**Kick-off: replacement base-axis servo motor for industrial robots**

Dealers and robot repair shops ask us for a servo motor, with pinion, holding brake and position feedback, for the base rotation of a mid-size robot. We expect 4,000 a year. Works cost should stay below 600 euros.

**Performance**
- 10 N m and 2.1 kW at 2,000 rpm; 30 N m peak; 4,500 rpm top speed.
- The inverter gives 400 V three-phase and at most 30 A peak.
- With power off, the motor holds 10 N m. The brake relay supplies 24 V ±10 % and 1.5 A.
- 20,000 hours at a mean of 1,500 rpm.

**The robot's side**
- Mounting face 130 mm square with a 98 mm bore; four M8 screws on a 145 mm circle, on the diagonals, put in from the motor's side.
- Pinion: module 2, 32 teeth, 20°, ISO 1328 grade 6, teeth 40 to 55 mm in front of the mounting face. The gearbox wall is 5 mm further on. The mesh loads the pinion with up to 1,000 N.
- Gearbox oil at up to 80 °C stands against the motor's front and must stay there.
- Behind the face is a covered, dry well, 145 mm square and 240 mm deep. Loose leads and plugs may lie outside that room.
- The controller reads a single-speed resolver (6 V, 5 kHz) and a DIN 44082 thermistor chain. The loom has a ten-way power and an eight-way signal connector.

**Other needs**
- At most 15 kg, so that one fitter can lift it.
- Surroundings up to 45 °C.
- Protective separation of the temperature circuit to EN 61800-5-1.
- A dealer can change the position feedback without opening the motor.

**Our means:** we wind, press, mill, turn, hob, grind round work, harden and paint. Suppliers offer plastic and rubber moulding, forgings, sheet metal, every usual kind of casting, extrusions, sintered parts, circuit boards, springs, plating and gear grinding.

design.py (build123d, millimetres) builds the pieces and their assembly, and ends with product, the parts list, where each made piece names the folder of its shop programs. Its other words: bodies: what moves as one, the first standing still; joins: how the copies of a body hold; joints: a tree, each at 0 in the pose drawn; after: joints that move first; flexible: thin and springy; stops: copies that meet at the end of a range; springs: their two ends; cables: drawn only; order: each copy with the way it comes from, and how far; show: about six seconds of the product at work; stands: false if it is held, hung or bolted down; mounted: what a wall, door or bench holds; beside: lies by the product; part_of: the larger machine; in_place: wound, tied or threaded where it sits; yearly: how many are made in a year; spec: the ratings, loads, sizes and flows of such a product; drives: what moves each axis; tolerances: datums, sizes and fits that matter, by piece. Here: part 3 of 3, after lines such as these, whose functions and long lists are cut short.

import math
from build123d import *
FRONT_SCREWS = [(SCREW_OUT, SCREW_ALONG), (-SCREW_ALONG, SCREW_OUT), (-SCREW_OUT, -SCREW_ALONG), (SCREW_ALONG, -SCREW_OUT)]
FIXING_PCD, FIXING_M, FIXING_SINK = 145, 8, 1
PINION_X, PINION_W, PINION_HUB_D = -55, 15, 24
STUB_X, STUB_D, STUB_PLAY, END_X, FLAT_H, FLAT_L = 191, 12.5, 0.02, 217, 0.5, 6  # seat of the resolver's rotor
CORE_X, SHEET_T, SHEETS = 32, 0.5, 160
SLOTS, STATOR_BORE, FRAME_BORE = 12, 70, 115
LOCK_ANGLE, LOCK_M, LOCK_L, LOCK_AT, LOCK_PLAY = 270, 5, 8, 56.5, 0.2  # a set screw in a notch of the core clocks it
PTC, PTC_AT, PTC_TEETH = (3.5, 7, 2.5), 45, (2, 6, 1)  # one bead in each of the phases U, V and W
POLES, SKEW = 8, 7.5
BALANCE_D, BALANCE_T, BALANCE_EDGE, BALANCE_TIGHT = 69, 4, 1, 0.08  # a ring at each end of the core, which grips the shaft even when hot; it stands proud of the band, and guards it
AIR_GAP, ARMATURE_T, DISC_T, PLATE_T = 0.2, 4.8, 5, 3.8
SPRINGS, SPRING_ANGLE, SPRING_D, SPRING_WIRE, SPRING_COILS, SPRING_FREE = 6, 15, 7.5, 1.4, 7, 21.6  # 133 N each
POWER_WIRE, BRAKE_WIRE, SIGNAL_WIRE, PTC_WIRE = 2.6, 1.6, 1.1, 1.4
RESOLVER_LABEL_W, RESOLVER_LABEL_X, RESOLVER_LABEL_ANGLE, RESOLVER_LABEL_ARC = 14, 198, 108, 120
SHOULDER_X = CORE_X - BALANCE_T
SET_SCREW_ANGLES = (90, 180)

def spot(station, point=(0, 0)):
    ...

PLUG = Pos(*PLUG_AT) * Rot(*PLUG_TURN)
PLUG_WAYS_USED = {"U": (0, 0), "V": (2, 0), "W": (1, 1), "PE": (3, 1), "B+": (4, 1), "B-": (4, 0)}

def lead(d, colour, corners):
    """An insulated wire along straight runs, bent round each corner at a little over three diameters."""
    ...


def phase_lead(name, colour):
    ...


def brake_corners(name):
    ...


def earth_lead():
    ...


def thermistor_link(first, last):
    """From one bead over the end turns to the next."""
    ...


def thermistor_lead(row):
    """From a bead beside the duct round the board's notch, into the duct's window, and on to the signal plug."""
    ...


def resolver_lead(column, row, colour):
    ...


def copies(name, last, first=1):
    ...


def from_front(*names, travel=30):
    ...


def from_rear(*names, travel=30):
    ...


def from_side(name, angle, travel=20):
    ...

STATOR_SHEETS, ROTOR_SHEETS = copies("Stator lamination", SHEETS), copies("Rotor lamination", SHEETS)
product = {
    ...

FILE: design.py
    # The robot's controller holds the fuses and contactors; its emergency stop cuts the first two rails, and the springs lock the shaft.
    # Supply rails, all from that controller:
    #   400 V three-phase from the axis inverter, 7.5 A rated, 25 A peak: power plug > red, white, black (1.5 mm2, class F) > connection board > coils
    #   24 V, 1 A from the brake relay: power plug > two yellow leads > brake coil
    #   6 V at 5 kHz, 50 mA from the measuring board: signal plug > R1, R2 > resolver; sine (S2, S4) and cosine (S1, S3) return to that board
    #   2.5 V, 2 mA from the controller's temperature input: signal plug > two blue leads, insulated twice > three thermistors in series
    #   Protective earth: power plug > green-yellow lead > ring terminal and screw on the rear shield
    "cables": [
        phase_lead("U", "#d8304e"), phase_lead("V", "white"), phase_lead("W", "black"), earth_lead(),
        lead(BRAKE_WIRE, "yellow", brake_corners("B+")), lead(BRAKE_WIRE, "yellow", brake_corners("B-")),
        thermistor_lead(0), thermistor_lead(1), thermistor_link(*PTC_TEETH[:2]), thermistor_link(*PTC_TEETH[1:]),
        resolver_lead(0, 0, "#e8a0a0"), resolver_lead(0, 1, "#f0e8a0"), resolver_lead(1, 0, "red"), resolver_lead(1, 1, "black"), resolver_lead(2, 0, "yellow"), resolver_lead(2, 1, "blue"),
    ],
    "order": [
        {"group": "stator", "steps": [
            {"put": STATOR_SHEETS[:1]}, *[from_rear(sheet, travel=2) for sheet in STATOR_SHEETS[1:]],
            from_rear(*copies("Slot liner", SLOTS), travel=88),
            from_front(*copies("Tooth insulator", SLOTS), travel=6), from_rear(*copies("Tooth insulator", 2 * SLOTS, SLOTS + 1), travel=6),
            {"put": copies("Coil", SLOTS), "in_place": "wound"},
            from_rear(*copies("Slot wedge", SLOTS), travel=100), from_rear(*copies("Thermistor", len(PTC_TEETH)), travel=10),
            # A comb holds the coils' ends in place while the board comes down on its posts
            from_rear("Connection board-1", travel=10), from_rear("Lead duct-1", travel=10), {"put": ["Lead seal-1"], "in_place": "poured"}]},
        {"group": "flange", "steps": [{"put": ["Front flange-1"]}, from_rear("Wave washer-1"), from_rear("Front bearing O-ring-1", travel=20), from_rear("Joint O-ring-1", travel=10)]},
        {"group": "shield", "steps": [
            {"put": ["Rear shield-1"]}, from_rear("Duct bush-1", travel=15),
            from_front("Joint O-ring-2", travel=10), from_front("Rear bearing O-ring-1", travel=20), from_front("Grommet-1", travel=30)]},
        {"group": "disc", "steps": [{"put": ["Friction disc-1"]}, from_front("Brake lining-1", travel=5), from_rear("Brake lining-2", travel=5)]},
        # A splined mandrel in the body's bore centres the disc while the plate is screwed down; from then on the springs keep it there
        {"group": "brake", "steps": [
            {"put": ["Brake body-1"]}, from_rear("Dowel-3", travel=10), from_front("Brake coil-1", travel=20), from_front(*copies("Brake spring", SPRINGS), travel=20),
            from_front("Armature-1", travel=10), from_front(*copies("Brake spacer", 3), travel=15), from_front("@disc", travel=10),
            from_front("Counter plate-1", travel=10), from_front(*copies("Spacer screw", 3))]},
        {"group": "rotor", "steps": [
            # Each half of the core is bonded first, and pressed on in one stroke
            {"put": ["Shaft-1"]}, from_rear("Balance ring-1", travel=END_X - SHOULDER_X + 2),
            *[from_rear(sheet, travel=END_X - CORE_X + 2 - SHEET_T * k) for k, sheet in enumerate(ROTOR_SHEETS)],
            *[from_side(name, 360 / POLES * k + SKEW * (0.5 - k // POLES), 10) for k, name in enumerate(copies("Magnet", 2 * POLES))],
            from_rear("Balance ring-2", travel=110), {"put": ["Magnet band-1"], "in_place": "wound"},
            from_front("Front bearing inner-1", "Front bearing outer-1", travel=48), from_front("Seal sleeve-1"),
            from_side("Hub key-1", 270, 30), from_rear("Brake hub-1", travel=105), from_rear("Circlip-1", travel=85),
            # The rotor is now balanced in two planes, to 10 g mm at each ring. The shaft is turned until its spline finds the centred disc,
            # and the fixture holds the brake until it is screwed to the shield
            from_rear("@brake", travel=95), from_rear("Rear wave washer-1", travel=55), from_rear("Rear bearing inner-1", "Rear bearing outer-1", travel=55),
            from_rear("@shield", travel=60), from_rear(*copies("Brake screw", 3), travel=65),
            from_rear("Tab washer-1", travel=40), from_rear("Bearing nut-1", travel=40)]},
        # These screws come with their washers rolled captive under the head
        *[{"group": f"front screw {k}", "steps": [{"put": [f"Front screw-{k}"]}, from_rear(f"Lock washer-{k}", travel=22)]} for k in range(1, len(FRONT_SCREWS) + 1)],
        {"group": "earth screw", "steps": [{"put": ["Earth screw-1"]}, from_front("Earth washer-1", travel=10)]},
        {"group": "resolver", "steps": [{"put": ["Resolver stator-1"]}, from_side("Resolver label-1", RESOLVER_LABEL_ANGLE + RESOLVER_LABEL_ARC / 2, 30)]},
        {"group": "wound frame", "steps": [
            {"put": ["Frame-1"]}, from_front("Dowel-1", travel=10), from_rear("Dowel-2", travel=10),
            # The frame is heated to 180 C, which leaves 0.2 of play for the stator
            from_front("@stator", travel=172), from_side("Stator screw-1", LOCK_ANGLE, 12), from_front("@flange", travel=20),
            *[from_front(f"@front screw {k}", travel=45) for k in range(1, len(FRONT_SCREWS) + 1)]]},
        # The rotor stands tail down in the nest, whose sleeve is the anvil under the shaft's last shoulder; sprung pads steady the shield and back the bush's collar
        {"put": ["@rotor"]},
        # The frame comes down a mandrel in the shaft's socket, which bears the magnets' side pull. It halts 60 short, where the leads are passed
        # in the open along the brake's channel and through the bush; the duct's nose, wetted with assembly fluid, follows them.
        # For service the contacts are drawn from their plugs, and pass the bush again
        from_front("@wound frame", travel=215), from_rear(*copies("Rear screw", 4), travel=65),
        # The pinion's press force, about 25 kN, runs down the shaft into that anvil, at 175 MPa on the shoulder, and passes no bearing
        from_front("Lip seal-1", travel=25), from_front("Pinion-1", travel=40),
        from_rear("Resolver rotor-1"), *[from_side(f"Set screw-{k + 1}", a, 70) for k, a in enumerate(SET_SCREW_ANGLES)],
        from_rear("@resolver", travel=32), from_rear(*copies("Resolver clamp", 3)), from_rear(*copies("Clamp screw", 3), travel=35),
        from_rear("Earth terminal-1", travel=40), from_rear("@earth screw", travel=45),
        from_rear("Power plug-1", travel=50), {"put": copies("Plug contact", len(PLUG_WAYS_USED)), "from": list(-Plane(PLUG).z_dir), "travel": 20},
        from_rear("Signal plug-1"), {"put": ["Lead tag-1"], "in_place": "wound"}, from_side("Data label-1", 90),
        *[from_side(name, 90) for name in ("Label backing-1", "Heat label-1", "Shock label-1", "Flange O-ring-1")],
    ],
    "show": [
        {"move": {"brake": AIR_GAP}, "seconds": 0.3}, {"move": {"disc float": AIR_GAP / 2}, "seconds": 0.2},
        {"move": {"shaft": 720}, "seconds": 2.4}, {"move": {"shaft": 540}, "seconds": 0.9}, {"move": {"shaft": 0}, "seconds": 1.8},
        {"move": {"disc float": 0}, "seconds": 0.2}, {"move": {"brake": 0}, "seconds": 0.3},
    ],
    "tolerances": {"Balance ring": {"features": [{"at": [0, 0, BALANCE_T / 2], "size": "H7"}]}},
    "stands": False,
    "mounted": ["Front flange-1"],
    "beside": ["Flange O-ring-1", "Label backing-1", "Heat label-1", "Shock label-1"],
    "spec": {
        "grams": 13000,
        "volts": 400,
        "watts": 2100,
        "mates": [["Front flange-1", f"PCD {FIXING_PCD}"]],
        "loads": [{"joint": "shaft", "newton_metres": 30}, {"on": "Pinion-1", "newtons": 1000, "way": [0, 0, -1], "at": spot(PINION_X + PINION_W / 2)}],
    },
}
